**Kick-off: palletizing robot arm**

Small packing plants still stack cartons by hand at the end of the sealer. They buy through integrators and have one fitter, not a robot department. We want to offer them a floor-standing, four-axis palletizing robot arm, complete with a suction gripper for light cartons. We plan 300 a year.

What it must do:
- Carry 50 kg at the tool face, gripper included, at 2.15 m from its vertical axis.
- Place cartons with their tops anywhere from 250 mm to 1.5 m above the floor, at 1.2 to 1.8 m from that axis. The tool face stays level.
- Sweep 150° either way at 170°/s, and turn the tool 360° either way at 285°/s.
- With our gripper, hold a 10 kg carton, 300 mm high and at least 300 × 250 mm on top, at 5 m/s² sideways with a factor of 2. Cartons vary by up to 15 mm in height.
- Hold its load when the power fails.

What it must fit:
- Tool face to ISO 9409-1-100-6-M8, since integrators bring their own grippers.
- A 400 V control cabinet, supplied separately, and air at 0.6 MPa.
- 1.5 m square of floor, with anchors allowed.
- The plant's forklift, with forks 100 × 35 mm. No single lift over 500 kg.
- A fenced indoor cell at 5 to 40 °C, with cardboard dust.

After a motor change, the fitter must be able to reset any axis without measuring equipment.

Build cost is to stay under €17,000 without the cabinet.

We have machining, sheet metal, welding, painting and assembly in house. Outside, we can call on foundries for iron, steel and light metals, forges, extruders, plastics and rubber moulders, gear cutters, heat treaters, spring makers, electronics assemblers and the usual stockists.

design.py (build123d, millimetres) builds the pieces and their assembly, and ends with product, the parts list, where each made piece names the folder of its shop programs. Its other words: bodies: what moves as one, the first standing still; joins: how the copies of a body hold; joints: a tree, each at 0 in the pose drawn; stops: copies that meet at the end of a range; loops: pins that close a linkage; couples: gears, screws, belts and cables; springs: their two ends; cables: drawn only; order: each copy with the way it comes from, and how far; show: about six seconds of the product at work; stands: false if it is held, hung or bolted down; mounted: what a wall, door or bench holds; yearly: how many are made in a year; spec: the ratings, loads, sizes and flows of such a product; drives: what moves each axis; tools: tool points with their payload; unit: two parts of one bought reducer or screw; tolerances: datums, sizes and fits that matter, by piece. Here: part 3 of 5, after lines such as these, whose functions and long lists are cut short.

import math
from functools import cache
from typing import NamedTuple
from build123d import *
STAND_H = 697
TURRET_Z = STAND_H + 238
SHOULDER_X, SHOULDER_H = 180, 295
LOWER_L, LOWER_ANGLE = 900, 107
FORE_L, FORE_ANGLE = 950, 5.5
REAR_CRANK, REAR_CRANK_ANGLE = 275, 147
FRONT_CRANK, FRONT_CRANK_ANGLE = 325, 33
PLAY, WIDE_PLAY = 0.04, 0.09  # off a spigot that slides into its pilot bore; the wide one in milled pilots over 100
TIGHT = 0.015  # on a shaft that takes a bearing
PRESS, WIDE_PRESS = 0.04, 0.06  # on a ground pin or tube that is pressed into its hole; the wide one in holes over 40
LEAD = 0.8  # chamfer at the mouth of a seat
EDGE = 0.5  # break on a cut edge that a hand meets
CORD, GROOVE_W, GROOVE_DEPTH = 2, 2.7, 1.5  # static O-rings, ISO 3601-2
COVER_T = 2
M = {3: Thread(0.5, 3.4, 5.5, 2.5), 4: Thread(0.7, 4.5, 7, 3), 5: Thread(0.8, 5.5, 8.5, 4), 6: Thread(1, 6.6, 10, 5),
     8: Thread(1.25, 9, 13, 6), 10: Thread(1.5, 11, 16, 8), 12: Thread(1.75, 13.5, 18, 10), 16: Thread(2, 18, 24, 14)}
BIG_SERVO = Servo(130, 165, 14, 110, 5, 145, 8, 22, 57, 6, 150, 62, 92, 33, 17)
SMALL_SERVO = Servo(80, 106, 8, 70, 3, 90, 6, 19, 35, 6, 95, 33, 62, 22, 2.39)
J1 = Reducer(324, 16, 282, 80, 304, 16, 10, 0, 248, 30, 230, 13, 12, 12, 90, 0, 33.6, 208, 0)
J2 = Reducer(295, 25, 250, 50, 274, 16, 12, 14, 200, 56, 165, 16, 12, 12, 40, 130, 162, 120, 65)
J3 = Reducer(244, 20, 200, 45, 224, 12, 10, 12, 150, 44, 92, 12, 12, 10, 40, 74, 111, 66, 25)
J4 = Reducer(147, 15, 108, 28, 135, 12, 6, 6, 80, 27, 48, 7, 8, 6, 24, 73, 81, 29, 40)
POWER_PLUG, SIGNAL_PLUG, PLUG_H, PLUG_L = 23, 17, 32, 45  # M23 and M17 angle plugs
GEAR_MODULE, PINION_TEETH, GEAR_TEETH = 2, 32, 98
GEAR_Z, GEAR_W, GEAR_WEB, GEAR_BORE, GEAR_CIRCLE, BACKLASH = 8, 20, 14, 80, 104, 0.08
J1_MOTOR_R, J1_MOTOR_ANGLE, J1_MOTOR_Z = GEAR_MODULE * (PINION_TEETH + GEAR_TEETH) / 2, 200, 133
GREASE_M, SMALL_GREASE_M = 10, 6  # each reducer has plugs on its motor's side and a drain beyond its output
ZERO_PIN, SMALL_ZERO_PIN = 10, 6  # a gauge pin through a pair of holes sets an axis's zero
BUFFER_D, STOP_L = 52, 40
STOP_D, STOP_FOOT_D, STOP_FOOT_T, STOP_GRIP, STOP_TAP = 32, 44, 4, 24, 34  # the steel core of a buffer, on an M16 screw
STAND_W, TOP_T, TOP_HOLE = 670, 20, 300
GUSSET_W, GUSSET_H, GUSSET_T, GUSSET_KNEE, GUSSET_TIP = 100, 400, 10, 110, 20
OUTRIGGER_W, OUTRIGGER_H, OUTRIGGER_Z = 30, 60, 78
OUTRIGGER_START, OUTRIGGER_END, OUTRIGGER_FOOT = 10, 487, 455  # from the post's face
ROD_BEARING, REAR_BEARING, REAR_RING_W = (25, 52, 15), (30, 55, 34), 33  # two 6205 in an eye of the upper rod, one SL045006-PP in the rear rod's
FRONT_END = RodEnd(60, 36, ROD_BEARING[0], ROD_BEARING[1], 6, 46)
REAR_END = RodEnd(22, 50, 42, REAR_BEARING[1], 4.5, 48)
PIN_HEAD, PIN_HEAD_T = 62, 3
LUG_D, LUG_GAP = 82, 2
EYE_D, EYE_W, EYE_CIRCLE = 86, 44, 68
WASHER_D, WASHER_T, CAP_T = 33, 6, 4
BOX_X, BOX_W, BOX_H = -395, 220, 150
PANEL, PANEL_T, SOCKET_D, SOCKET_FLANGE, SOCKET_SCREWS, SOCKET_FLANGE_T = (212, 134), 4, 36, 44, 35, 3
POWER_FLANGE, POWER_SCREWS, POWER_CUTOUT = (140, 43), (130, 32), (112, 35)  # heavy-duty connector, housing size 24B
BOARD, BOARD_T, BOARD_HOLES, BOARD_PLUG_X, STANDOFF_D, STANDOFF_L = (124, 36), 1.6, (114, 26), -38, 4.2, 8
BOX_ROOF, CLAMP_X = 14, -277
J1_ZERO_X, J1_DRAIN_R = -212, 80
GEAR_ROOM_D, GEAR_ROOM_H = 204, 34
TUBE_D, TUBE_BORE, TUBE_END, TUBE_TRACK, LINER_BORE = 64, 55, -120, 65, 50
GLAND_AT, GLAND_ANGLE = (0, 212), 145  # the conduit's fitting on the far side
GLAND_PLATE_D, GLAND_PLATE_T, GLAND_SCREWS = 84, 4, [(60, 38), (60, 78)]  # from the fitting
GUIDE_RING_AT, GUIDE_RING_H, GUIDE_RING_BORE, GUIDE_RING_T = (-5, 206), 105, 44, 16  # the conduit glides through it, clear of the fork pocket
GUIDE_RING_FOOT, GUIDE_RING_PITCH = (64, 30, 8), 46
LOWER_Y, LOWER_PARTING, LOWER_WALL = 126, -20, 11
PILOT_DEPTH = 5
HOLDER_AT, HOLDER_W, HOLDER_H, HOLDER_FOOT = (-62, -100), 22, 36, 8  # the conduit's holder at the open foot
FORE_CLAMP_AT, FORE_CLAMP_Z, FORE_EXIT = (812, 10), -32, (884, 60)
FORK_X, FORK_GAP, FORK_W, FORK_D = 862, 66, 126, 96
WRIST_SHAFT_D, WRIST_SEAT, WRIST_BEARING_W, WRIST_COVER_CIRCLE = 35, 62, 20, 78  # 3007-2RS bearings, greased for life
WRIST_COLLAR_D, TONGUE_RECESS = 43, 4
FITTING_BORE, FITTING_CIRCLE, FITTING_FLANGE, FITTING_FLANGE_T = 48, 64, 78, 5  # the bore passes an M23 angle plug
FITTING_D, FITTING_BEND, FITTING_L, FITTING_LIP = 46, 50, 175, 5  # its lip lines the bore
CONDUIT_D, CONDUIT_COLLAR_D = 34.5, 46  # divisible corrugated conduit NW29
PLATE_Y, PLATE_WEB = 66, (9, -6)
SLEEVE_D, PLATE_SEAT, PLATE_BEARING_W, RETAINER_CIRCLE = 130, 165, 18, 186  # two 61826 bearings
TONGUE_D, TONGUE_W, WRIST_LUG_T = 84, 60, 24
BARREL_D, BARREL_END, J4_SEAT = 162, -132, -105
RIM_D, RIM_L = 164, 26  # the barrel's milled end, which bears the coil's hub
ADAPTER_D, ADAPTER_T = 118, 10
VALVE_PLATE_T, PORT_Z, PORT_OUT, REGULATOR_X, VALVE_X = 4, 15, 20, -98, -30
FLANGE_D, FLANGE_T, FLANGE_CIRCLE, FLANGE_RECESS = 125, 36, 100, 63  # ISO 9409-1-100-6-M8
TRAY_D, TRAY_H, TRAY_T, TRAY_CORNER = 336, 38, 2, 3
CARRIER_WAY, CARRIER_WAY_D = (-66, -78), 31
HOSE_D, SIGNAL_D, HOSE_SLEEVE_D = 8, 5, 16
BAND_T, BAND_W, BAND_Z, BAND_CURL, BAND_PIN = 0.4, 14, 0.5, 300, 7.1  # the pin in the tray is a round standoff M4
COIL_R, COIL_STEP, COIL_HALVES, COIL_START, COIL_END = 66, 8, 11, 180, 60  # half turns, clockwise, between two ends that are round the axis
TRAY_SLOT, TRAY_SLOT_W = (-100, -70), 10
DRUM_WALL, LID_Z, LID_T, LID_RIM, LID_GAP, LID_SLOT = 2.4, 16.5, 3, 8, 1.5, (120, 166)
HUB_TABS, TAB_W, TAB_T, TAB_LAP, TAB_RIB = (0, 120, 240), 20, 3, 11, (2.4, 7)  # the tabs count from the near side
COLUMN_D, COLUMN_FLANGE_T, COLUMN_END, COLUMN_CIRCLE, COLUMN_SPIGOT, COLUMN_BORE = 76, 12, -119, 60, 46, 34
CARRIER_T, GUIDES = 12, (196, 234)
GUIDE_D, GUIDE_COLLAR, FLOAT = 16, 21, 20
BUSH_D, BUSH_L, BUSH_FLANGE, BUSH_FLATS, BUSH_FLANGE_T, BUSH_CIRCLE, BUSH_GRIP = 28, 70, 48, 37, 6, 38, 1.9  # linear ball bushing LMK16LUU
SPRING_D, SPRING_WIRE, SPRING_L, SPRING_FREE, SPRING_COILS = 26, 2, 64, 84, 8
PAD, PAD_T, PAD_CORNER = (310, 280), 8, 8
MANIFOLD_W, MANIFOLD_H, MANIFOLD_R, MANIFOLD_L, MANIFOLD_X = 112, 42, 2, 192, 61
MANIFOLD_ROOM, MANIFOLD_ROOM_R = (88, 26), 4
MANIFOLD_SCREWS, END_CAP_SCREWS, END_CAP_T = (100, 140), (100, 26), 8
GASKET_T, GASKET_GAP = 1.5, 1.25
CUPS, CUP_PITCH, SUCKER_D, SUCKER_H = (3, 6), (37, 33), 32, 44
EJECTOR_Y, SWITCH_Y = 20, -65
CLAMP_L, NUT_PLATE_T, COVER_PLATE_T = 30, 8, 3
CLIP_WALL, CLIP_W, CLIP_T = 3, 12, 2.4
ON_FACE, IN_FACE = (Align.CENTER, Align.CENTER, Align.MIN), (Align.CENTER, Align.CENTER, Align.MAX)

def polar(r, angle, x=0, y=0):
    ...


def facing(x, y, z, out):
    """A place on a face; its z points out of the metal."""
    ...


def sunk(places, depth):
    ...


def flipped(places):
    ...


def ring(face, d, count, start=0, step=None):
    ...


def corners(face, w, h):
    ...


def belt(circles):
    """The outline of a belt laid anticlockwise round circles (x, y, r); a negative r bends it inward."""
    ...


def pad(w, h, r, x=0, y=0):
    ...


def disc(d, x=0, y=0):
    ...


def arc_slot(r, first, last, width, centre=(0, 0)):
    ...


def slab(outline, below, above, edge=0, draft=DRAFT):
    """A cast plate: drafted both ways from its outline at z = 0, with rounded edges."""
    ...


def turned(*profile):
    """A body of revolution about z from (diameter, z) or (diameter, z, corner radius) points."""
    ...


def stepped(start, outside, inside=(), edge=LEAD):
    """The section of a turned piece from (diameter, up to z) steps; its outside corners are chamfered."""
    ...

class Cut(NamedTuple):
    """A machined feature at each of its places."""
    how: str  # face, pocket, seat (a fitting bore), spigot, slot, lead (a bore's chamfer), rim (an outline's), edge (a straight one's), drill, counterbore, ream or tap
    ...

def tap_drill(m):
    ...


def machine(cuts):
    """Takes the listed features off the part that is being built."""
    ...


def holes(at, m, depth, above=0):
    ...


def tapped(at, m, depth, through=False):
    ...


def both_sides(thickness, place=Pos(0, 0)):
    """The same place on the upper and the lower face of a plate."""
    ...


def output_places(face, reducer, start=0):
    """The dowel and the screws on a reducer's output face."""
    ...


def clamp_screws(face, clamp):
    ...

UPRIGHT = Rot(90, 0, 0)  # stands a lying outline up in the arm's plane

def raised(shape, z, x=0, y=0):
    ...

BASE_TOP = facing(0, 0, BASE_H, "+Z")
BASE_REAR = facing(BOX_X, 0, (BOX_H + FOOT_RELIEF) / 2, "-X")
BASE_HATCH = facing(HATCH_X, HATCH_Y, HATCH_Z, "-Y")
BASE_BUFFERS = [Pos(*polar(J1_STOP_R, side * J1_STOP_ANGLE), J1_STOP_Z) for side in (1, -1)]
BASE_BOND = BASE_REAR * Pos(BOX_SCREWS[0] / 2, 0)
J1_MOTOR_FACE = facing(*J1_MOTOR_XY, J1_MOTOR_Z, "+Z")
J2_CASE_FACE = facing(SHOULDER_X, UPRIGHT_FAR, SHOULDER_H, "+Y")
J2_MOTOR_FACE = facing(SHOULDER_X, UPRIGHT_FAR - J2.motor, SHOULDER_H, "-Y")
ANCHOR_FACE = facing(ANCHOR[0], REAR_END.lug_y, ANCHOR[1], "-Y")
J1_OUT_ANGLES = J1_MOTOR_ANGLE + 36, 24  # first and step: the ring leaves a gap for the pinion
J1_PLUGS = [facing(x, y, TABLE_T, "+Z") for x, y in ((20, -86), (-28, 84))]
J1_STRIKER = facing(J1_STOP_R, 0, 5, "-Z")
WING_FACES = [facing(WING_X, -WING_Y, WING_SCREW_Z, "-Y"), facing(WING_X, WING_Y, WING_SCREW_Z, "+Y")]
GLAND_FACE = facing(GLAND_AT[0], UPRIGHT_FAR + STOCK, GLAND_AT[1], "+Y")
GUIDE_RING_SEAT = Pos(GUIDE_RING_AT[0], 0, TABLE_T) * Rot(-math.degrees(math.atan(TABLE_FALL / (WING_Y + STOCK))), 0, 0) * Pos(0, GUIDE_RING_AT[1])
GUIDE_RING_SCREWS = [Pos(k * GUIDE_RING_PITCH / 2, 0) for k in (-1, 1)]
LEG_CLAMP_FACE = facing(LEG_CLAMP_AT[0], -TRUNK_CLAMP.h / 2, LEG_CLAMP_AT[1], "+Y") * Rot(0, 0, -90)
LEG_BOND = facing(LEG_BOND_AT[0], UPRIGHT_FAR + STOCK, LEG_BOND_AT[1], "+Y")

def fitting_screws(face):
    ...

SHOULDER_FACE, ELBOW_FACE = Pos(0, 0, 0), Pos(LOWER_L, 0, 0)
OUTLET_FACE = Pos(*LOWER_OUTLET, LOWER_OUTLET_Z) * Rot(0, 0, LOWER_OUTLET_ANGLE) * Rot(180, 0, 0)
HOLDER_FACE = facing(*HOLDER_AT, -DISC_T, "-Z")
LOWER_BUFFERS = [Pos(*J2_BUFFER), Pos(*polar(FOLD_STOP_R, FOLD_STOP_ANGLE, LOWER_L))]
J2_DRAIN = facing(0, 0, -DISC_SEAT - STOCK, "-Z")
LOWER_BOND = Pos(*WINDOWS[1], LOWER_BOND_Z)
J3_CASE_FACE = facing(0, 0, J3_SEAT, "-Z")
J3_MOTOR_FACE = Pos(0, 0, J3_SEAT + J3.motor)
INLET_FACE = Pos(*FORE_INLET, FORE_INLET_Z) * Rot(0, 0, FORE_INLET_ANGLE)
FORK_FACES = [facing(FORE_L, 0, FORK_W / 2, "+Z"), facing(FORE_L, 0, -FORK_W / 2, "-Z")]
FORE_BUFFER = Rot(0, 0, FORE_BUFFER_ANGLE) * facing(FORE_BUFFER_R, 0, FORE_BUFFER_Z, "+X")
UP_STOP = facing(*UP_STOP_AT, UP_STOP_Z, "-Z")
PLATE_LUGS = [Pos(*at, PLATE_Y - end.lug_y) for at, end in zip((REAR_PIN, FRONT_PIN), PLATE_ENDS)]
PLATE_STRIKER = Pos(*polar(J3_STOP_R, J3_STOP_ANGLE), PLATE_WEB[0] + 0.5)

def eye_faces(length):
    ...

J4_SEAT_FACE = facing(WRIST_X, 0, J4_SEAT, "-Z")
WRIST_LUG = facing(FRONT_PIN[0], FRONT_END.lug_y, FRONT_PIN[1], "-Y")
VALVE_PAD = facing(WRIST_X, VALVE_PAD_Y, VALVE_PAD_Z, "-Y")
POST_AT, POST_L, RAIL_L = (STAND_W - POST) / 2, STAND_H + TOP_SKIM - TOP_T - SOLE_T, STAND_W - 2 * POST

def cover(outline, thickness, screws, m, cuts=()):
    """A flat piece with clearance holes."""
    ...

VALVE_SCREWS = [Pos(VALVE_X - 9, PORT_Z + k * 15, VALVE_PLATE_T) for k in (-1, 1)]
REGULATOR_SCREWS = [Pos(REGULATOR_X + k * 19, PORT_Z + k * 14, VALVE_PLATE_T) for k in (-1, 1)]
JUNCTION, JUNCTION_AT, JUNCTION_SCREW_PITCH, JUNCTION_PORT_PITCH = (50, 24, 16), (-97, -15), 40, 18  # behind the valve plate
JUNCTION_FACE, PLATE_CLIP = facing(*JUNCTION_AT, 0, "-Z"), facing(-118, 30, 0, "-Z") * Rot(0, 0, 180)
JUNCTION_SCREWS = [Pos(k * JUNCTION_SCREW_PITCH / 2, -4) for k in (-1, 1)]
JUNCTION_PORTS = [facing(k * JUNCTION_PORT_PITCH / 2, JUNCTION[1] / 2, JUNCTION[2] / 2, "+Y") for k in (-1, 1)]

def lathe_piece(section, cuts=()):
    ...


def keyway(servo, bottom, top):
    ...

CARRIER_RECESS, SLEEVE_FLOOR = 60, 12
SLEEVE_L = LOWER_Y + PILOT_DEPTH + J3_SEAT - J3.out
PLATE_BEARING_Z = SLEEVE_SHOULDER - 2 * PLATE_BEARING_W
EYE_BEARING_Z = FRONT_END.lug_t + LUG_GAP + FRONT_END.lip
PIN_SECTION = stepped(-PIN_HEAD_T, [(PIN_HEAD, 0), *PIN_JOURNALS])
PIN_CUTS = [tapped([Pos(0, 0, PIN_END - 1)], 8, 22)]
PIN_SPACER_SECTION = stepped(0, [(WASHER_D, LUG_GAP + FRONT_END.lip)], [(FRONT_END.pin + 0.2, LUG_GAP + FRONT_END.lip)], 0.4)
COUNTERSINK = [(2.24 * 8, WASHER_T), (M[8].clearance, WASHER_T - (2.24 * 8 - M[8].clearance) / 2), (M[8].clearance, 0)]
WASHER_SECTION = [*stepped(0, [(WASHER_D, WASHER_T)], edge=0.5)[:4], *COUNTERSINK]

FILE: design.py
REAR_RING_Z = REAR_END.lug_t + LUG_GAP + REAR_END.lip
REAR_BEARING_Z = REAR_RING_Z - (REAR_BEARING[2] - REAR_RING_W) / 2  # the inner ring is the wider one
REAR_PIN_END, REAR_SHOULDER_D = REAR_BEARING_Z + REAR_BEARING[2], 38
REAR_JOURNALS = [(REAR_END.pin + WIDE_PRESS, REAR_END.lug_t), (REAR_SHOULDER_D, REAR_BEARING_Z), (REAR_BEARING[0] + TIGHT, REAR_PIN_END - 1)]
REAR_PIN_SECTION = stepped(-PIN_HEAD_T, [(PIN_HEAD, 0), *REAR_JOURNALS])
REAR_PIN_CUTS = [tapped([Pos(0, 0, REAR_PIN_END - 1)], 8, 22)]


def cap_section(end, rings_w, recess=0):
    """Its spigot holds the outer rings against the eye's lip."""
    return stepped(end.lip + rings_w - EYE_W, [(end.seat - PLAY, 0), (EYE_D - 4, CAP_T)], [(end.lip_d, recess), (0, CAP_T)], 0.5)


CAP_SECTION, REAR_CAP_SECTION = cap_section(FRONT_END, 2 * ROD_BEARING[2]), cap_section(REAR_END, REAR_RING_W, 1.5)
CAP_SCREWS = ring(Pos(0, 0, CAP_T), EYE_CIRCLE, 4, 45)
CAP_CUTS = [holes(CAP_SCREWS, 5, CAP_T)]


def make_rod_pin():
    return lathe_piece(PIN_SECTION, PIN_CUTS)


def make_rear_pin():
    return lathe_piece(REAR_PIN_SECTION, REAR_PIN_CUTS)


def make_pin_spacer():
    return lathe_piece(PIN_SPACER_SECTION)


def make_end_washer():
    return lathe_piece(WASHER_SECTION)


def make_rod_cap():
    return lathe_piece(CAP_SECTION, CAP_CUTS)


def make_rear_cap():
    return lathe_piece(REAR_CAP_SECTION, CAP_CUTS)


# ---- Wrist pivot: all of it slides in by hand, and one screw clamps inner rings, spacers and tongue against the shaft's head
SHIM_BORE, SHIM_T = 50, 0.5  # DIN 988, chosen to take up the end play
WRIST_SPACER_Y, WRIST_SPACER_L = TONGUE_W / 2 - TONGUE_RECESS, 6
WRIST_BEARING_Y = WRIST_SPACER_Y + WRIST_SPACER_L
WRIST_END = WRIST_BEARING_Y + WRIST_BEARING_W
WRIST_JOURNALS = [(WRIST_SHAFT_D - 0.03, WRIST_END - 1)]

WRIST_SHAFT_SECTION = stepped(-WRIST_END - WASHER_T, [(WRIST_COLLAR_D, -WRIST_END), *WRIST_JOURNALS], edge=1)
WRIST_SHAFT_CUTS = [tapped([Pos(0, 0, WRIST_END - 1)], 8, 22)]
SHAFT_WASHER_SECTION = [*stepped(0, [(WRIST_COLLAR_D, WASHER_T)], edge=0.5)[:4], *COUNTERSINK]
WRIST_SPACER_SECTION = stepped(0, [(WRIST_COLLAR_D, WRIST_SPACER_L)], [(WRIST_SHAFT_D + 0.2, WRIST_SPACER_L)], 0.4)
WRIST_COVER_SECTION = stepped(WRIST_END + SHIM_T - FORK_W / 2, [(WRIST_SEAT - PLAY, 0), (FORK_D - 2, CAP_T)], [(WRIST_SEAT - 7, 0), (0, CAP_T)], 0.5)
WRIST_COVER_SCREWS = ring(Pos(0, 0, CAP_T), WRIST_COVER_CIRCLE, 4, 45)
WRIST_COVER_CUTS = [holes(WRIST_COVER_SCREWS, 5, CAP_T)]


def make_wrist_shaft():
    return lathe_piece(WRIST_SHAFT_SECTION, WRIST_SHAFT_CUTS)


def make_shaft_washer():
    return lathe_piece(SHAFT_WASHER_SECTION)


def make_wrist_spacer():
    return lathe_piece(WRIST_SPACER_SECTION)


def make_wrist_cover():
    return lathe_piece(WRIST_COVER_SECTION, WRIST_COVER_CUTS)


# ---- J4 adapter, from the reducer's flange
ADAPTER_TOP = facing(0, 0, -J4.motor, "-Z")
ADAPTER_SECTION = stepped(-J4.motor, [(ADAPTER_D - WIDE_PLAY, -ADAPTER_T), (J4.flange, 0)], [(SMALL_SERVO.pilot, -J4.spigot_l - 2), (J4.spigot, 0)])
ADAPTER_PLUGS = ring(ADAPTER_TOP, 100, 2, 90)
ADAPTER_CUTS = [holes(ring(Pos(0, 0, 0), J4.circle, J4.bolts, 180 / J4.bolts), J4.m, ADAPTER_T), tapped(ring(ADAPTER_TOP, SMALL_SERVO.circle, 4, 45), SMALL_SERVO.m, 15),
                Cut("drill", ADAPTER_PLUGS, tap_drill(SMALL_GREASE_M), J4.motor - J4.spigot_l, through=True), tapped(ADAPTER_PLUGS, SMALL_GREASE_M, 10)]


def make_adapter():
    return lathe_piece(ADAPTER_SECTION, ADAPTER_CUTS)


# ---- Tool flange, from the reducer's output face
TOOL_FACE, FLANGE_WEB = Pos(0, 0, FLANGE_T), 16
FLANGE_SECTION = stepped(-4, [(FLANGE_D, FLANGE_T)], [(J4.carrier, 0), (0, FLANGE_WEB), (FLANGE_RECESS, FLANGE_T)])
J4_DRAIN = Pos(0, 0, FLANGE_WEB)
FLANGE_DOWEL, FLANGE_SCREWS = output_places(J4_DRAIN, J4)


def tool_places(face):
    """The six screws and the pin of ISO 9409-1-100-6-M8."""
    return ring(face, FLANGE_CIRCLE, 6, 30), ring(face, FLANGE_CIRCLE, 1)


FLANGE_CUTS = [holes(FLANGE_SCREWS, J4.out_m, FLANGE_WEB), Cut("ream", flipped(sunk(FLANGE_DOWEL, FLANGE_WEB)), J4.dowel, 9),
               tapped(tool_places(TOOL_FACE)[0], 8, 19), Cut("ream", tool_places(TOOL_FACE)[1], 8, 10),
               tapped([J4_DRAIN], SMALL_GREASE_M, FLANGE_WEB, True), Cut("ream", [facing(0, -FLANGE_D / 2, 5, "-Y")], SMALL_ZERO_PIN, 8)]


def make_tool_flange():
    return lathe_piece(FLANGE_SECTION, FLANGE_CUTS)


# ======================================================================== Gripper
CARRIER_Z = COLUMN_END - CARRIER_T
PAD_Z = CARRIER_Z - BUSH_FLANGE_T - SPRING_L
COIL_OUT, COIL_LAST, BAND_EYE = COIL_R + COIL_HALVES * COIL_STEP, COIL_START - 2 * COIL_END - 180 * COIL_HALVES, (BAND_PIN + BAND_T + 0.3) / 2
COIL_ARCS = [((0, 0), COIL_R, COIL_START, -COIL_END),  # centre, radius, first angle and sweep
             *((polar(-COIL_STEP / 2, at), COIL_R + (k + 0.5) * COIL_STEP, at, -180) for k in range(COIL_HALVES) for at in [COIL_START - COIL_END - 180 * k]),
             ((0, 0), COIL_OUT, COIL_LAST + COIL_END, -COIL_END)]
HUB_PIN, TRAY_PIN = polar(COIL_R + BAND_EYE, COIL_START), polar(COIL_OUT + BAND_EYE, COIL_LAST)
BAND_ARCS = [(HUB_PIN, BAND_EYE, COIL_START + 180 - BAND_CURL, BAND_CURL), *COIL_ARCS, (TRAY_PIN, BAND_EYE, COIL_LAST + 180, BAND_CURL)]
HUB_SEAT = BARREL_END - J4_SEAT + ADAPTER_T + J4.out + FLANGE_T
HUB_SCREWS = [Rot(0, 0, angle) * facing(0, -RIM_D / 2 - TAB_T, HUB_SEAT + TAB_LAP / 2, "-Y") for angle in HUB_TABS]
HUB_CUTS = [holes(HUB_SCREWS, 4, TAB_T)]
TRAY_FLOOR = Pos(0, 0, TRAY_T)
TRAY_CUTS = [holes(tool_places(TRAY_FLOOR)[0] + tool_places(TRAY_FLOOR)[1], 8, TRAY_T), holes([TRAY_FLOOR * Pos(*TRAY_PIN)], 4, TRAY_T)]
TRAY_WAY = [Cut("slot", [TRAY_FLOOR], TRAY_SLOT_W, TRAY_T, through=True, arc=(COIL_OUT + HOSE_D / 2, *TRAY_SLOT))]
TRAY_EDGES = [Cut("rim", [Pos(0, 0, TRAY_H)], TRAY_D), Cut("lead", [Pos(0, 0, TRAY_H + LEAD - EDGE)], TRAY_D - 2 * TRAY_T)]
COLUMN_SCREWS, COLUMN_DOWEL = tool_places(Pos(0, 0, -TRAY_T))
COLUMN_TAPS = ring(facing(0, 0, COLUMN_END, "-Z"), COLUMN_CIRCLE, 4, 45)
COLUMN_SECTION = stepped(COLUMN_END - 5, [(COLUMN_SPIGOT - PLAY, COLUMN_END), (COLUMN_D, -TRAY_T - COLUMN_FLANGE_T), (FLANGE_D, -TRAY_T), (FLANGE_RECESS - PLAY, 6)], [(COLUMN_BORE, 6)])
COLUMN_CUTS = [holes(COLUMN_SCREWS, 8, COLUMN_FLANGE_T), Cut("ream", COLUMN_DOWEL, 8, COLUMN_FLANGE_T, through=True), tapped(COLUMN_TAPS, 8, 22)]
BUSH_SCREWS = ring(facing(0, 0, BUSH_FLANGE_T - BUSH_GRIP, "-Z"), BUSH_CIRCLE, 4, 45)
CARRIER_CUTS = [tapped([p for eye in corners(Pos(0, 0, CARRIER_T), *GUIDES) for p in ring(eye, BUSH_CIRCLE, 4, 45)], 4, CARRIER_T, True),
                holes(ring(Pos(0, 0, CARRIER_T), COLUMN_CIRCLE, 4, 45), 8, CARRIER_T)]
GUIDE_L = SPRING_L + BUSH_L
GUIDE_SECTION = stepped(0, [(GUIDE_D, GUIDE_L)])
COLLAR_SECTION = stepped(0, [(GUIDE_COLLAR, SPRING_L - FLOAT)], [(GUIDE_D + 0.1, SPRING_L - FLOAT)], 0.3)
GUIDE_CUTS = [tapped([facing(0, 0, 0, "-Z"), Pos(0, 0, GUIDE_L)], 8, 17)]
MANIFOLDS = [Pos(k * MANIFOLD_X, 0, 0) for k in (-1, 1)]
MANIFOLD_ENDS = [facing(0, -MANIFOLD_L / 2, -MANIFOLD_H / 2, "-Y"), facing(0, MANIFOLD_L / 2, -MANIFOLD_H / 2, "+Y")]
SUCKERS = [facing(0, 0, -MANIFOLD_H, "-Z") * p for p in GridLocations(*CUP_PITCH, *CUPS).local_locations]
MANIFOLD_WALL = (MANIFOLD_H - MANIFOLD_ROOM[1]) / 2
MANIFOLD_CUTS = [tapped(SUCKERS + [Pos(0, SWITCH_Y)], 8, MANIFOLD_WALL, True), tapped([Pos(0, EJECTOR_Y)], 12, MANIFOLD_WALL, True),
                 tapped(corners(Pos(0, 0), *MANIFOLD_SCREWS), 6, 15), tapped([p for end in MANIFOLD_ENDS for p in corners(end, *END_CAP_SCREWS)], 4, 13)]
PAD_SCREWS = [p for place in MANIFOLDS for p in corners(place, *MANIFOLD_SCREWS)]
PAD_CUTS = [holes([Pos(0, 0, PAD_T) * p for p in PAD_SCREWS], 6, PAD_T)]
PAD_EDGES = [Cut("rim", both_sides(PAD_T), PAD, corner=PAD_CORNER)]


def make_hose_tray():
    with BuildPart() as tray:
        add(turned((FLANGE_RECESS + 1, 0), (TRAY_D, 0, TRAY_CORNER + TRAY_T), (TRAY_D, TRAY_H), (TRAY_D - 2 * TRAY_T, TRAY_H),
                   (TRAY_D - 2 * TRAY_T, TRAY_T, TRAY_CORNER), (FLANGE_RECESS + 1, TRAY_T)))
        machine(TRAY_CUTS + TRAY_WAY + TRAY_EDGES)
    return tray.part


def make_coil_band():
    with BuildPart() as band:
        with BuildLine() as way:
            for arc in BAND_ARCS:
                CenterArc(*arc)
        with BuildSketch():
            trace(way.edges(), BAND_T)
        extrude(amount=BAND_W)
    return band.part


def coil_hub_body():
    """Drum and lid stand still with the wrist: three tabs lap over its rim, and their ribs bear on its end."""
    drum, lid, top, taper = 2 * COIL_R - 0.6, TRAY_D - 2 * (TRAY_T + LID_GAP), LID_Z + LID_T, 0.5
    bore, rim = drum - 2 * DRUM_WALL, lid - 2 * DRUM_WALL
    tab_y, tab_l = -(RIM_D + TAB_T) / 2, HUB_SEAT - top
    with BuildPart() as hub:
        add(turned((bore + taper, 1), (drum - taper, 1), (drum, LID_Z), (lid, LID_Z), (lid - taper, LID_Z + LID_RIM), (rim + taper, LID_Z + LID_RIM), (rim, top, 1), (bore, top), (bore, LID_Z)))
        add(slab(pad(2 * BAND_PIN, 2 * BAND_PIN, 1, *polar(COIL_R, COIL_START)), 0, LID_Z, draft=1), mode=Mode.SUBTRACT)  # room for the band's eye
        add(raised(slab(disc(BAND_PIN, *HUB_PIN), LID_Z - 1, 0, draft=0.6), LID_Z))
        add(raised(slab(disc(BAND_PIN / 2, *HUB_PIN), top - 4, 0, draft=0.6), top), mode=Mode.SUBTRACT)
        extrude(raised(arc_slot(COIL_R + HOSE_D / 2 + 0.5, *LID_SLOT, HOSE_D + 3), LID_Z), LID_T, dir=(0, 0, 1), mode=Mode.SUBTRACT)
        with Locations([Rot(0, 0, angle) * Pos(0, tab_y, top) for angle in HUB_TABS]):
            add(slab(pad(TAB_W + 1, TAB_T + 1, 1.2), 0, tab_l, draft=1))
            with Locations((0, 0, tab_l)):
                Box(TAB_W - 1, TAB_T, TAB_LAP, align=ON_FACE)
            add([slab(pad(*TAB_RIB, 0.8, k * TAB_W / 3, TAB_RIB[1] / 2), 0, tab_l, draft=0.6) for k in (-1, 1)])
    return hub.part


def make_coil_hub():
    with BuildPart() as hub:
        add(coil_hub_body())
        machine(HUB_CUTS)
    return hub.part


def make_column():
    return lathe_piece(COLUMN_SECTION, COLUMN_CUTS)


def make_carrier_plate():
    (x, y), eye, waist = (v / 2 for v in GUIDES), 26, 150
    out_x, out_y = (at + math.sqrt((eye + waist + 1) ** 2 - half ** 2) for at, half in ((x, y), (y, x)))
    with BuildPart() as plate:
        with BuildSketch():
            add(belt([(x, y, eye), (0, out_y, -waist), (-x, y, eye), (-out_x, 0, -waist), (-x, -y, eye), (0, -out_y, -waist), (x, -y, eye), (out_x, 0, -waist)]))
            Circle(COLUMN_SPIGOT / 2 + 0.1, mode=Mode.SUBTRACT)
            with Locations(CARRIER_WAY):
                Circle(CARRIER_WAY_D / 2, mode=Mode.SUBTRACT)
            with GridLocations(*GUIDES, 2, 2):
                Circle(BUSH_D / 2 + 0.25, mode=Mode.SUBTRACT)  # the bushings line up on the rods before their screws are tightened
        extrude(amount=CARRIER_T)
        machine(CARRIER_CUTS)
    return plate.part


def make_guide_collar():
    return lathe_piece(COLLAR_SECTION)


def make_guide_rod():
    return lathe_piece(GUIDE_SECTION, GUIDE_CUTS)


def make_float_spring():
    with BuildPart() as spring:
        with BuildSketch():
            Circle(SPRING_D / 2)
            Circle(SPRING_D / 2 - SPRING_WIRE, mode=Mode.SUBTRACT)
        extrude(amount=SPRING_L)
    return spring.part


def make_pad_plate():
    with BuildSketch() as outline:
        RectangleRounded(*PAD, PAD_CORNER)
        for y, m in ((EJECTOR_Y, 12), (SWITCH_Y, 8)):
            with Locations([place * Pos(0, y) for place in MANIFOLDS]):
                Circle(M[m].clearance / 2, mode=Mode.SUBTRACT)
    return cover(outline.sketch, PAD_T, corners(Pos(0, 0), *GUIDES), 8, PAD_CUTS + PAD_EDGES)


def manifold_section():
    with BuildSketch() as section:
        RectangleRounded(MANIFOLD_W, MANIFOLD_H, MANIFOLD_R)
        RectangleRounded(*MANIFOLD_ROOM, MANIFOLD_ROOM_R, mode=Mode.SUBTRACT)
        with GridLocations(MANIFOLD_W, 12, 2, 2):
            Rectangle(3, 3, mode=Mode.SUBTRACT)
    return section.face()


def make_manifold():
    with BuildPart() as manifold:
        extrude(manifold_section().moved(MANIFOLD_ENDS[0]), MANIFOLD_L, dir=(0, 1, 0))
        machine(MANIFOLD_CUTS)
    return manifold.part


def make_end_cap():
    return cover(pad(MANIFOLD_W, MANIFOLD_H, MANIFOLD_R), END_CAP_T, corners(Pos(0, 0), *END_CAP_SCREWS), 4)


def make_gasket():
    return cover(pad(MANIFOLD_W, MANIFOLD_H, MANIFOLD_R) - pad(*MANIFOLD_ROOM, MANIFOLD_ROOM_R), GASKET_T, corners(Pos(0, 0), *END_CAP_SCREWS), 4)


# ======================================================================== Bought: fasteners, bearings, seals
def hex_prism(key, top, depth):
    with BuildPart() as prism:
        with BuildSketch(Plane.XY.offset(top)):
            RegularPolygon(key / 2, 6, major_radius=False)
        extrude(amount=-depth)
    return prism.part


def shank(m, length):
    tip = min(0.12 * m, 0.6)
    return [(0, -length), (m - 2 * tip, -length), (m, tip - length)]


@cache
def make_cap_screw(m, length):
    head, edge = M[m].head, 0.1 * m
    with BuildPart() as screw:
        add(turned(*shank(m, length), (m, 0), (head, 0), (head, m - edge), (head - 2 * edge, m), (0, m)))
        add(hex_prism(M[m].key, m, 0.55 * m), mode=Mode.SUBTRACT)
    return screw.part


@cache
def make_button_screw(m, length):
    head, height = {3: 5.7, 5: 9.5, 6: 10.5}[m], 0.55 * m
    with BuildPart() as screw:
        with BuildSketch(Plane.XZ):
            with BuildLine():
                Polyline((0.2 * head, height), (0, height), *[(d / 2, z) for d, z in shank(m, length)], (m / 2, 0), (head / 2, 0), (head / 2, 0.15 * height))
                ThreePointArc((head / 2, 0.15 * height), (0.38 * head, 0.65 * height), (0.2 * head, height))
            make_face()
        revolve()
        add(hex_prism(0.62 * m, height, 0.6 * height), mode=Mode.SUBTRACT)
    return screw.part


@cache
def make_countersunk_screw(m, length):
    with BuildPart() as screw:
        add(turned(*shank(m, length), (m, -0.62 * m), (2.24 * m, 0), (0, 0)))
        add(hex_prism(0.62 * m, 0, 0.44 * m), mode=Mode.SUBTRACT)
    return screw.part


@cache
def make_set_screw(m, length):
    with BuildPart() as screw:
        add(turned(*shank(m, length), (m, 0), (0, 0)))
        add(hex_prism(m / 2, 0, 0.39 * m), mode=Mode.SUBTRACT)
    return screw.part


def hexagon(flats, bottom, top):
    with BuildPart() as body:
        add(hex_prism(flats, top, top - bottom))
        add(turned((0, bottom), (flats, bottom), (1.16 * flats, bottom + 0.06 * flats), (1.16 * flats, top - 0.06 * flats), (flats, top), (0, top)), mode=Mode.INTERSECT)
    return body.part


@cache
def make_nut(m, flats, height):
    with BuildPart() as nut:
        add(hexagon(flats, 0, height))
        Cylinder(m / 2, height, align=ON_FACE, mode=Mode.SUBTRACT)
    return nut.part


@cache
def make_washer(bore, outside, thickness):
    return lathe_piece(stepped(0, [(outside, thickness)], [(bore, thickness)], 0))


@cache
def make_dowel(d, length):
    return lathe_piece(stepped(0, [(d, length)], edge=0.1 * d))


def make_diamond_pin(d, length):
    """Its first half is relieved, so that it locates along y only; the shank is ground to p6."""
    with BuildPart() as pin:
        with BuildSketch():
            Polygon((0.35 * d, 0), (0, 0.7 * d), (-0.35 * d, 0), (0, -0.7 * d), align=None)
        extrude(amount=length / 2)
        with Locations((0, 0, length / 2)):
            Cylinder(d, length / 2, align=ON_FACE)
        add(turned(*stepped(0, [(d - 0.01, length / 2), (d + 0.025, length)], edge=0.1 * d)), mode=Mode.INTERSECT)
    return pin.part


def make_guide_bush():
    with BuildPart() as bush:
        add(turned(*stepped(0, [(BUSH_FLANGE, BUSH_FLANGE_T), (BUSH_D, BUSH_L)], [(GUIDE_D + 0.06, BUSH_L)], 0.3)))
        Box(BUSH_FLATS, BUSH_FLATS, BUSH_L, align=ON_FACE, mode=Mode.INTERSECT)
        machine([holes(BUSH_SCREWS, 4, BUSH_GRIP), Cut("counterbore", BUSH_SCREWS, M[4].head + 0.5, above=BUSH_FLANGE_T)])
    return bush.part


RACE_RIM = 5


@cache
def make_inner_ring(bore, outside, width, edge=0, row=0):
    """row: how far the balls or rollers, drawn as a band, stand in the outer ring's race"""
    land = bore + 0.32 * (outside - bore)
    return lathe_piece(stepped(0, [(land, RACE_RIM), (land + row, width - RACE_RIM)] * bool(row) + [(land, width)], [(bore, width)], edge))


@cache
def make_outer_ring(bore, outside, width, edge=0.3, row=0, shorter=0):
    """shorter: what it lacks of the inner ring's width on each side."""
    land, rim, width = bore + 0.32 * (outside - bore) + 0.1, RACE_RIM - shorter - 0.02, width - 2 * shorter
    return lathe_piece(stepped(0, [(outside, width)], [(land, rim), (land + row, width - rim)] * bool(row) + [(land, width)], edge))


@cache
def make_o_ring(bore):
    with BuildPart() as seal:
        Torus((bore + CORD) / 2, CORD / 2)
    return seal.part


def groove(bore, z, up):
    """For an O-ring in the face at z, whose metal lies above it (up = 1) or below (-1)."""
    low = min(z, z + up * GROOVE_DEPTH)
    return turned(*stepped(low, [(bore + 2 * GROOVE_W, low + GROOVE_DEPTH)], [(bore, low + GROOVE_DEPTH)], 0))


def make_shaft_seal(bore, outside, width):
    """DIN 3760 A; its open side, +z, faces the grease."""
    return lathe_piece([(outside, 0), (outside, width), (outside - 4, width), (outside - 4, 2), (bore + 5, 2), (bore + 5, 6), (bore, 5), (bore, 4), (bore + 2, 0)])


@cache
def make_buffer_ring():
    return lathe_piece(stepped(STOP_FOOT_T, [(BUFFER_D, STOP_L)], [(STOP_D, STOP_L)]))


LEVELLER_STUD = 32, 126


def make_levelling_foot():
    with BuildPart() as foot:
        add(turned((0, 0), (60, 0), (60, 4), (24, 16), (12, 18), (12, LEVELLER_STUD[1] - 0.6), (10.8, LEVELLER_STUD[1]), (0, LEVELLER_STUD[1])))
        add(hexagon(14, 18, 26))
    return foot.part


# ======================================================================== Bought: servos
def servo_outline(servo, inset=0, reliefs=True):
    """The frame's square, with holes for the flange screws or reliefs for their heads."""
    with BuildSketch() as outline:
        Rectangle(servo.frame - 2 * inset, servo.frame - 2 * inset)
        Circle(servo.corner / 2, mode=Mode.INTERSECT)
        with PolarLocations(servo.circle / 2 + 15 * reliefs, 4, 45):
            if reliefs:
                SlotCenterToCenter(30, M[servo.m].head + 5, mode=Mode.SUBTRACT)
            else:
                Circle(M[servo.m].clearance / 2, mode=Mode.SUBTRACT)
    return outline.face()


def rotor_steps(servo, gap=0):
    """Journal, magnets, rear journal, brake disc and encoder stub; with a gap, the room for them."""
    journal, brake = servo.shaft + 8 + gap / 10, servo.stator_l + servo.brake_l
    return [(journal, 25 - gap), (0.6 * servo.frame + gap, servo.stator_l - 15 + gap), (journal, servo.stator_l + 12 - gap),
            (0.65 * servo.frame + gap, servo.stator_l + 18 + gap), (servo.shaft + gap, brake - gap), (0.5 * servo.encoder + gap, brake + 8 + gap)]


def servo_sockets(servo):
    """Power on the brake, signals on the encoder."""
    brake = servo.stator_l + servo.brake_l
    return facing(servo.frame / 2, 0, brake - servo.brake_l / 2, "+X"), facing(servo.encoder / 2, 0, brake + servo.encoder_l / 2, "+X")


def servo_housing(servo, *bodies):
    with BuildPart() as housing:
        add(bodies)
        add(turned(*stepped(-servo.pilot_l, rotor_steps(servo, 1), edge=0)), mode=Mode.SUBTRACT)
    return housing.part


def socket_stub(d, place):
    return turned(*stepped(-2, [(d + 3, 4), (d, 14)], edge=0.5)).moved(place)


@cache
def make_stator(servo):
    with BuildPart() as stator:
        extrude(servo_outline(servo, 1), servo.stator_l, dir=(0, 0, 1))
        extrude(servo_outline(servo, reliefs=False), servo.flange_t, dir=(0, 0, 1))
        add(turned(*stepped(-servo.pilot_l, [(servo.pilot - PLAY, 1)], edge=0.5)))
        add(groove(servo.pilot + 2, 0, 1), mode=Mode.SUBTRACT)
    return servo_housing(servo, stator.part)


@cache
def make_brake(servo):
    with BuildPart() as brake:
        extrude(raised(servo_outline(servo), servo.stator_l), servo.brake_l, dir=(0, 0, 1))
    return servo_housing(servo, brake.part, socket_stub(POWER_PLUG, servo_sockets(servo)[0]))


@cache
def make_encoder(servo):
    with BuildPart() as encoder:
        with BuildSketch(Plane.XY.offset(servo.stator_l + servo.brake_l)):
            Circle(servo.encoder / 2)
        extrude(amount=servo.encoder_l)
        fillet(encoder.faces().sort_by(Axis.Z)[-1].edges(), 2)
        with Locations(encoder.faces().sort_by(Axis.Z)[-1]):
            Cylinder(0.2 * servo.encoder, 3, align=ON_FACE)
            with PolarLocations(0.4 * servo.encoder, 4, 45):
                Cylinder(2.75, 1.5, align=ON_FACE)
    return servo_housing(servo, encoder.part, socket_stub(SIGNAL_PLUG, servo_sockets(servo)[1]))


def shaft_tap(servo):
    return [tapped([facing(0, 0, -servo.shaft_l, "-Z")], servo.m, 20)]


@cache
def make_rotor(servo):
    with BuildPart() as rotor:
        add(turned(*stepped(-servo.shaft_l, [(servo.shaft, -servo.pilot_l - 1), *rotor_steps(servo)], edge=0.5)))
        with BuildSketch(Plane.YZ.offset(servo.shaft / 2 - 3.5)):
            with Locations((0, -servo.shaft_l / 2 - 4)):
                SlotOverall(servo.shaft_l - 16, servo.key, rotation=90)
        extrude(amount=servo.key)
        machine(shaft_tap(servo))
    return rotor.part


@cache
def make_plug(d):
    """An angle plug with its coupling nut; the lead leaves along +x."""
    with BuildPart() as plug:
        add(turned(*stepped(4, [(d + 5, 20), (d, PLUG_H)], [(d, 14), (0, PLUG_H)], 0.5)))
        with Locations(facing(0, 0, PLUG_H, "+X")):
            add(turned(*stepped(-d / 2 - 2, [(d + 2, PLUG_L - 14), (d - 3, PLUG_L)], edge=2)))
    return plug.part


# ======================================================================== Bought: cycloidal reducers
def main_bearing(reducer):
    """Bore, outside and width of the two angular-contact bearings, and where they stand."""
    wall = round((reducer.spigot - reducer.carrier) / 3)
    return (reducer.carrier - 2, reducer.carrier - 2 + 2 * wall, wall + 4), (4 - reducer.spigot_l, reducer.flange_t + reducer.nose_l - wall - 8)


@cache
def make_main_bearing(reducer):
    (bore, outside, width), _ = main_bearing(reducer)
    return lathe_piece(stepped(0, [(outside, width)], [(bore, width)]))


def make_reducer_case(reducer):
    (_, outside, width), (low, high) = main_bearing(reducer)
    top, bore = reducer.flange_t + reducer.nose_l, reducer.carrier + 1
    steps = [(reducer.spigot - PLAY, 0), (reducer.flange, reducer.flange_t)] + [(reducer.spigot, top)] * bool(reducer.nose_l)
    with BuildPart() as case:
        add(turned(*stepped(-reducer.spigot_l, steps, [(bore, low), (outside, low + width), (bore, high), (outside, high + width), (bore, top)], 0.5)))
        add(groove(reducer.spigot + 3, 0, 1), mode=Mode.SUBTRACT)
        machine([holes(ring(Pos(0, 0, reducer.flange_t), reducer.circle, reducer.bolts, 180 / reducer.bolts), reducer.m, reducer.flange_t)])
    return case.part


J1_DRAIN = facing(J1_DRAIN_R, 0, -J1.spigot_l, "-Z")


def carrier_cuts(reducer):
    face = Pos(0, 0, reducer.out)
    if reducer is J1:
        dowel, *screws = ring(face, J1.out_circle, J1.out_bolts, *J1_OUT_ANGLES)
        return [holes(screws, J1.out_m, J1.out + J1.spigot_l), Cut("ream", [dowel], J1.dowel, 14),
                Cut("drill", [J1_DRAIN], tap_drill(GREASE_M), J1.out + J1.spigot_l), tapped([J1_DRAIN], GREASE_M, 14)]  # the grease's way through the gearing
    dowel, screws = output_places(face, reducer)
    return [tapped(screws, reducer.out_m, 2 * reducer.out_m + 2), Cut("ream", dowel, reducer.dowel, reducer.dowel + 2)]


def make_reducer_carrier(reducer):
    (bore, _, width), (low, high) = main_bearing(reducer)
    d, race, out = reducer.carrier - PLAY, bore - 0.1, reducer.out
    outside = [(d, low - 0.05), (race, low + width + 0.05), (d, high - 0.05), (race, high + width + 0.05), (d, out)]
    inside = [(reducer.bore, out)]
    if reducer is J1:
        outside[-1:] = [(d, J1.flange_t + 1), (J1.carrier + 20, out), (GEAR_ROOM_D - PLAY, out + 4)]
        inside = [(J1.bore + 10, 11 - J1.spigot_l), (J1.bore, out - 10), (GEAR_CIRCLE + 16, out), (GEAR_ROOM_D - 16, out + 4)]
    if reducer is J3:
        inside = [(J3.bore, out - PILOT_DEPTH), (CARRIER_RECESS, out)]
    with BuildPart() as carrier:
        add(turned(*stepped(-reducer.spigot_l, outside, inside, 0.6)))
        add(groove(reducer.seal, out, -1), mode=Mode.SUBTRACT)
        machine(carrier_cuts(reducer))
    return carrier.part


def input_end(reducer, servo):
    """Where the input gear's screw bears, from the motor's flange."""
    return -servo.shaft_l - reducer.input_screw + 16


def make_input_gear(reducer, servo):
    end, tip = input_end(reducer, servo), -servo.shaft_l
    with BuildPart() as gear:
        add(turned(*stepped(end, [(reducer.bore - 3, tip - 4), (servo.shaft + 13, -8)], [(M[servo.m].clearance, tip), (servo.shaft, -8)], 0.5)))
        add(keyway(servo, tip, -8), mode=Mode.SUBTRACT)
    return gear.part


INPUT_SLEEVE_CUTS = [tapped(ring(Pos(0, 0, J1.out + GEAR_Z), GEAR_CIRCLE, 6), 6, 17, True)]


def make_input_sleeve():
    top = J1.out + GEAR_Z
    return lathe_piece(stepped(5 - J1.spigot_l, [(J1.bore + 8, 10.9 - J1.spigot_l), (J1.bore - 0.1, J1.out - 9.9), (GEAR_CIRCLE + 14, top), (GEAR_BORE - PLAY, top + 6)], [(TUBE_TRACK + 3, top + 6)]), INPUT_SLEEVE_CUTS)


# ======================================================================== Bought: harness and air
def make_power_receptacle():
    """A bulkhead housing with its insert, and the pegs for the hood's levers."""
    with BuildPart() as receptacle:
        add(cover(pad(*POWER_FLANGE, 4), SOCKET_FLANGE_T, corners(Pos(0, 0), *POWER_SCREWS), 4))
        extrude(pad(POWER_CUTOUT[0] + 8, POWER_FLANGE[1], 4), 29, dir=(0, 0, 1))
        extrude(raised(pad(*POWER_CUTOUT, 2), 12), 17, dir=(0, 0, 1), mode=Mode.SUBTRACT)
        extrude(pad(POWER_CUTOUT[0] - 8, POWER_CUTOUT[1] - 1, 2), 16, dir=(0, 0, -1))
        with Locations([facing(x, 0, 20, "+Y") for x in (-22, 22)]):
            Cylinder(3, POWER_FLANGE[1] + 10)
    return receptacle.part


def make_receptacle():
    with BuildPart() as receptacle:
        add(cover(pad(SOCKET_FLANGE, SOCKET_FLANGE, 4), SOCKET_FLANGE_T, corners(Pos(0, 0), SOCKET_SCREWS, SOCKET_SCREWS), 4))
        add(turned(*stepped(-16, [(SOCKET_D, 22)], [(0, 8), (SOCKET_D - 4, 22)])))
        with Locations((0, 2.5 - SOCKET_D / 2, 8)):
            Box(3, 3, 12, align=ON_FACE)  # key
    return receptacle.part


def make_signal_socket():
    with BuildPart() as socket:
        add(hexagon(19, 0, 4))
        add(turned(*stepped(-16, [(16, 0), (12, 14)], [(0, 6), (9, 14)], 0.5)))
    return socket.part


def make_junction_box():
    with BuildPart() as box:
        add(cover(pad(*JUNCTION[:2], 3), JUNCTION[2], JUNCTION_SCREWS, 4))
        machine([Cut("counterbore", JUNCTION_PORTS, 12, 10)])
    return box.part


def make_sensor_plug():
    return lathe_piece(stepped(-8, [(12, 0), (15, 12), (12, 34)], edge=0.6))


def make_air_union():
    with BuildPart() as union:
        add(hexagon(24, 0, 8))
        add(turned(*stepped(-22, [(20, 0), (17, 16)])))
        Cylinder(5, 60, mode=Mode.SUBTRACT)
    return union.part


def clamp_cuts(clamp, plate_t):
    if plate_t == COVER_PLATE_T:
        return [holes(clamp_screws(Pos(0, 0), clamp), 6, clamp.h + plate_t)]
    return [holes(clamp_screws(Pos(0, 0), clamp), 6, clamp.h), tapped(clamp_screws(Pos(0, 0, -clamp.h), clamp), 6, plate_t, True)]


def make_harness_clamp(size, plate_t):
    """Two halves and their steel nut plate or cover plate, hanging under z = 0."""
    with BuildPart() as clamp:
        Box(CLAMP_L, size.w, size.h + plate_t, align=IN_FACE)
        fillet(clamp.edges().filter_by(Axis.Z), 6)
        with Locations(facing(0, 0, -size.h / 2, "+X")):
            Cylinder(size.bore / 2, CLAMP_L, mode=Mode.SUBTRACT)
        machine(clamp_cuts(size, plate_t))
    return clamp.part


def clip_eye(bore):
    return Pos(0, -bore / 2 - CLIP_WALL - 5, bore / 2 + CLIP_WALL + 0.5)


def make_cable_clip(bore):
    """A P-clip; the leads run along x."""
    _, y, z = clip_eye(bore).position
    with BuildPart() as clip:
        with BuildSketch(Plane.YZ):
            Polygon((-CLIP_W / 3, 0), (CLIP_W / 2, 0), (CLIP_W / 2, CLIP_T), (y, CLIP_T), (y, CLIP_T / 2), align=None)
            with Locations((y, z)):
                Circle(bore / 2 + CLIP_WALL)
                Circle(bore / 2, mode=Mode.SUBTRACT)
        extrude(amount=CLIP_W / 2, both=True)
        machine([holes([Pos(0, 0, CLIP_T)], 4, CLIP_T)])
    return clip.part


def make_conduit_holder():
    """With its lid shut."""
    with BuildPart() as holder:
        with BuildSketch(Plane.YZ):
            with Locations((0, HOLDER_H)):
                Circle(FITTING_D / 2)
            Rectangle(HOLDER_W + 4, HOLDER_H, align=(Align.CENTER, Align.MIN))
            with Locations((0, HOLDER_H)):
                Circle(CONDUIT_D / 2 + 0.5, mode=Mode.SUBTRACT)
        extrude(amount=HOLDER_W / 2, both=True)
        machine([holes([Pos(0, 0, HOLDER_FOOT)], 6, HOLDER_FOOT, 1), Cut("counterbore", [Pos(0, 0, HOLDER_FOOT)], M[6].head + 1, above=2 * HOLDER_H)])
    return holder.part


def make_conduit_guide():
    """A smooth ring on a stem, shut."""
    with BuildPart() as guide:
        add(cover(pad(*GUIDE_RING_FOOT[:2], 6), GUIDE_RING_FOOT[2], GUIDE_RING_SCREWS, 6))
        Cylinder(GUIDE_RING_T / 2 - 1, GUIDE_RING_H - (GUIDE_RING_BORE + GUIDE_RING_T) / 2, align=ON_FACE)
        Cone(GUIDE_RING_FOOT[1] / 2 - 1, GUIDE_RING_T / 2 - 1, GUIDE_RING_H / 2, align=ON_FACE)
        with Locations(facing(0, 0, GUIDE_RING_H, "+X")):
            Torus((GUIDE_RING_BORE + GUIDE_RING_T) / 2, GUIDE_RING_T / 2)
    return guide.part


FITTING_H = FITTING_FLANGE_T + FITTING_BEND
BREAKOUT_X, BREAKOUT = 110, (80, 26)
EAR_X, EAR_PITCH, EAR_D, EAR_T = 58, 58, 13, 8
SHELL_SCREWS = [Pos(EAR_X, k * EAR_PITCH / 2, FITTING_H + EAR_T / 2) for k in (-1, 1)]
SHELL_CUTS = [holes(SHELL_SCREWS, 5, EAR_T / 2), tapped(sunk(SHELL_SCREWS, EAR_T / 2), 5, EAR_T, True)]


def make_conduit_elbow():
    """Two shells that close round the finished harness, with a slot in the back for leads that branch off; drawn as one"""
    with BuildPart() as elbow:
        add(cover(disc(FITTING_FLANGE), FITTING_FLANGE_T, fitting_screws(Pos(0, 0)), 5))
        add(turned(*stepped(-FITTING_LIP, [(FITTING_BORE - 0.5, 1)], edge=0.5)))
        with BuildLine(Plane.XZ) as way:
            Line((0, -FITTING_LIP), (0, FITTING_FLANGE_T))
            TangentArc((0, FITTING_FLANGE_T), (FITTING_BEND, FITTING_H), tangent=(0, 1))
            Line((FITTING_BEND, FITTING_H), (FITTING_L, FITTING_H))
        sweep(raised(disc(FITTING_D), -FITTING_LIP), way.line)
        with Locations(facing(FITTING_L, 0, FITTING_H, "+X")):
            add(turned(*stepped(-24, [(FITTING_D + 6, 0)], edge=2)))
        with BuildSketch(Plane.XY.offset(FITTING_H - EAR_T)):
            with Locations((EAR_X, 0)):
                SlotCenterToCenter(EAR_PITCH, EAR_D, rotation=90)
        extrude(amount=1.5 * EAR_T)
        machine(SHELL_CUTS)
        sweep(raised(disc(CONDUIT_D + 4), -FITTING_LIP), way.line, mode=Mode.SUBTRACT)
        with BuildSketch(Plane.XY.offset(FITTING_H)):
            with Locations((BREAKOUT_X, 0)):
                SlotOverall(*BREAKOUT)
        extrude(amount=FITTING_D, mode=Mode.SUBTRACT)
    return elbow.part


REGULATOR_W, VALVE_W, AIR_BLOCK_T = 48, 30, 36
NIPPLE = 8


def air_block(x, w, h, screws):
    """The body of a regulator or valve as it lies on the valve plate."""
    return cover(pad(w, h, 2, x, PORT_Z), AIR_BLOCK_T, sunk(screws, VALVE_PLATE_T), 4)

def make_regulator():
    with BuildPart() as regulator:
        add(air_block(REGULATOR_X, REGULATOR_W, 40, REGULATOR_SCREWS))
        with Locations(facing(REGULATOR_X, PORT_Z, PORT_OUT - 1, "+Y")):
            add(turned((0, -82), (8, -82), (8, -72), (28, -70, 8), (32, -20), (32, 26), (24, 26), (24, 34), (28, 34), (26, 62, 3), (0, 62)))  # bowl and knob
        with Locations((REGULATOR_X, PORT_Z, AIR_BLOCK_T)):
            add(turned(*stepped(0, [(12, 4), (28, 18)], edge=1)))  # gauge
        with Locations(facing(REGULATOR_X, PORT_Z, PORT_OUT, "+X")):
            Cylinder(8, REGULATOR_W + 2 * NIPPLE)
    return regulator.part


def make_valve():
    with BuildPart() as valve:
        add(air_block(VALVE_X, VALVE_W, 40, VALVE_SCREWS))
        with BuildSketch(Plane.XY.offset(4)):
            add(pad(22, 42, 3, VALVE_X, PORT_Z - 38))  # coil
        extrude(amount=AIR_BLOCK_T - 6)
        with Locations(facing(VALVE_X - VALVE_W / 2, PORT_Z, PORT_OUT, "-X"), facing(VALVE_X, PORT_Z + 20, PORT_OUT, "+Y")):
            Cylinder(8, NIPPLE, align=ON_FACE)
    return valve.part


EJECTOR, SWITCH = (30, 90, 28), (30, 30, 26)


def make_manifold_unit(size, m):
    """An ejector or a vacuum switch on its hollow stud."""
    with BuildPart() as unit:
        Box(*size, align=ON_FACE)
        fillet(unit.edges().filter_by(Axis.Z), 3)
        add(turned(*shank(m, PAD_T + MANIFOLD_WALL), (m, 0), (0, 0)))
        with Locations((0, 0, 10)):
            Cylinder(m / 3, PAD_T + MANIFOLD_WALL + 10, align=IN_FACE, mode=Mode.SUBTRACT)
    return unit.part


def make_suction_cup():
    d, h = SUCKER_D, SUCKER_H
    return lathe_piece([(4, -MANIFOLD_WALL), (8, -MANIFOLD_WALL), (8, 0), (16, 0), (16, 8), (d - 2, 14, 1.5), (18, 20), (d - 1, 26, 1.5), (18, 33), (d, h - 1), (d, h),
                        (d - 3, h), (13, 34), (13, 10), (4, 10)])


# ======================================================================== Where the links stand
def side(x, z, y=0, angle=0):
    return Pos(x, y, z) * UPRIGHT * Rot(0, 0, angle)


def on(frame, places, lift=0):
    return [frame * p * Pos(0, 0, lift) for p in places]


FLIP = Rot(180, 0, 0)
SHOULDER = SHOULDER_X, TURRET_Z + SHOULDER_H
ELBOW = polar(LOWER_L, LOWER_ANGLE, *SHOULDER)
PIVOT = polar(FORE_L, FORE_ANGLE, *ELBOW)
REAR_ROD_Y, UPPER_ROD_Y = (end.lug_y + end.lug_t + LUG_GAP + EYE_W / 2 for end in (REAR_END, FRONT_END))
BASE, TURRET, WRIST = Pos(0, 0, STAND_H), Pos(0, 0, TURRET_Z), Pos(PIVOT[0], 0, PIVOT[1])
LOWER, FORE, PLATE = side(*SHOULDER, LOWER_Y, LOWER_ANGLE), side(*ELBOW, 0, FORE_ANGLE), side(*ELBOW, PLATE_Y)
REAR_ROD = side(*polar(REAR_CRANK, REAR_CRANK_ANGLE, *SHOULDER), REAR_ROD_Y, LOWER_ANGLE)
UPPER_ROD = side(*polar(FRONT_CRANK, FRONT_CRANK_ANGLE, *ELBOW), UPPER_ROD_Y, FORE_ANGLE)
REAR_PINS, PINS = flipped([TURRET * ANCHOR_FACE, PLATE * PLATE_LUGS[0]]), flipped([PLATE * PLATE_LUGS[1], WRIST * WRIST_LUG])
REAR_EYES, EYES = on(REAR_ROD, eye_faces(LOWER_L)), on(UPPER_ROD, eye_faces(FORE_L))
EYE_BEARINGS = [p * Pos(0, 0, EYE_BEARING_Z + k * ROD_BEARING[2]) for p in PINS for k in (0, 1)]

SIDES = [Rot(0, 0, angle) for angle in (0, 270, 180, 90)]
BRACES = [(turn * Pos(STAND_W / 2, k * POST_AT), k) for turn in SIDES for k in (-1, 1)]
OUTRIGGERS = [p * Pos(0, k * (GUSSET_T + OUTRIGGER_W) / 2, OUTRIGGER_Z) for p, k in BRACES[:4]]  # on the two working sides
LEVELLERS = [p * Pos(OUTRIGGER_FOOT, 0, -OUTRIGGER_Z) for p in OUTRIGGERS]
REAR, HATCH_AT = BASE * BASE_REAR, BASE * BASE_HATCH
BOARD_AT = HATCH_AT * Pos(0, 0, COVER_T - STANDOFF_L) * FLIP
WINGS = on(TURRET, [WING_FACES[0], WING_FACES[1] * Rot(0, 0, 180)])

J1_AT, J2_AT, J3_AT = BASE * BASE_TOP, TURRET * J2_CASE_FACE, FORE * J3_CASE_FACE
J4_AT = WRIST * J4_SEAT_FACE * Pos(0, 0, ADAPTER_T)
J1_OUT, J2_OUT, J3_OUT, J4_OUT = (at * Pos(0, 0, reducer.out) for at, reducer in ((J1_AT, J1), (J2_AT, J2), (J3_AT, J3), (J4_AT, J4)))
J3_CARRIER = LOWER * ELBOW_FACE * Pos(0, 0, SLEEVE_L - PILOT_DEPTH + J3.out) * FLIP
SLEEVE = J3_CARRIER * Pos(0, 0, J3.out)
J2_CARRIER = LOWER * Pos(0, 0, J2.out - PILOT_DEPTH) * FLIP
SERVOS = [TURRET * J1_MOTOR_FACE * Rot(0, 0, 135), TURRET * J2_MOTOR_FACE * Rot(0, 0, 180), FORE * J3_MOTOR_FACE]
J4_SERVO = J4_AT * ADAPTER_TOP * Rot(0, 0, 180)
GEAR = TURRET * Rot(0, 0, J1_MOTOR_ANGLE) * Pos(0, 0, GEAR_Z)
PINION = TURRET * J1_MOTOR_FACE * Rot(0, 0, J1_MOTOR_ANGLE + 180 / PINION_TEETH)
PLUGS = [[at * place * Rot(0, 0, turn) for place in servo_sockets(servo)]
         for at, servo, turn in zip([*SERVOS, J4_SERVO], 3 * [BIG_SERVO] + [SMALL_SERVO], (180, 0, 0, 0))]
GREASE_PLUGS = [*on(TURRET, sunk(J1_PLUGS, 3) + ring(J2_MOTOR_FACE, 160, 2, 90)), *on(FORE, ring(J3_MOTOR_FACE, 160, 2, 90)),
                J1_AT * J1_DRAIN, LOWER * J2_DRAIN, SLEEVE * Pos(0, 0, SLEEVE_FLOOR)]
OUTLET, INLET = LOWER * OUTLET_FACE, FORE * INLET_FACE
PLATE_BEARINGS = [SLEEVE * Pos(0, 0, PLATE_BEARING_Z + k * PLATE_BEARING_W) for k in (0, 1)]
PIVOT_SIDES = on(FORE, FORK_FACES, -FORK_W / 2)
SHAFT_ENDS = [*sunk(REAR_PINS, -REAR_PIN_END), PIVOT_SIDES[0] * Pos(0, 0, WRIST_END)]
STOPS = [*on(BASE, BASE_BUFFERS), TURRET * J1_STRIKER, PLATE * PLATE_STRIKER, FORE * UP_STOP]
ARM_STOPS = [*on(LOWER, LOWER_BUFFERS), FORE * FORE_BUFFER]
CLAMP_AT, GLAND, HOLDER = BASE * Pos(CLAMP_X, 0, BOX_H - BOX_ROOF), TURRET * GLAND_FACE * Pos(0, 0, GLAND_PLATE_T), LOWER * HOLDER_FACE
LEG_CLAMP, FORE_CLAMP = TURRET * LEG_CLAMP_FACE * FLIP, FORE * facing(*FORE_CLAMP_AT, FORE_CLAMP_Z, "-Z")
LEG_OUTLET, GUIDE_RING = GLAND * Rot(0, 0, -GLAND_ANGLE), TURRET * GUIDE_RING_SEAT
FITTINGS = [OUTLET, INLET, LEG_OUTLET]
BONDS, TOOTHED_WASHER = [BASE * BASE_BOND, TURRET * LEG_BOND, LOWER * LOWER_BOND], (6.4, 11, 0.7)
VALVE_PLATE = WRIST * VALVE_PAD
VALVES, JUNCTION_BOX = VALVE_PLATE * Pos(0, 0, VALVE_PLATE_T), VALVE_PLATE * JUNCTION_FACE
SENSOR_PLUGS, LEAD_CLIP_AT = on(JUNCTION_BOX, JUNCTION_PORTS), VALVE_PLATE * PLATE_CLIP

TOOL = Pos((J4_OUT * TOOL_FACE).position)
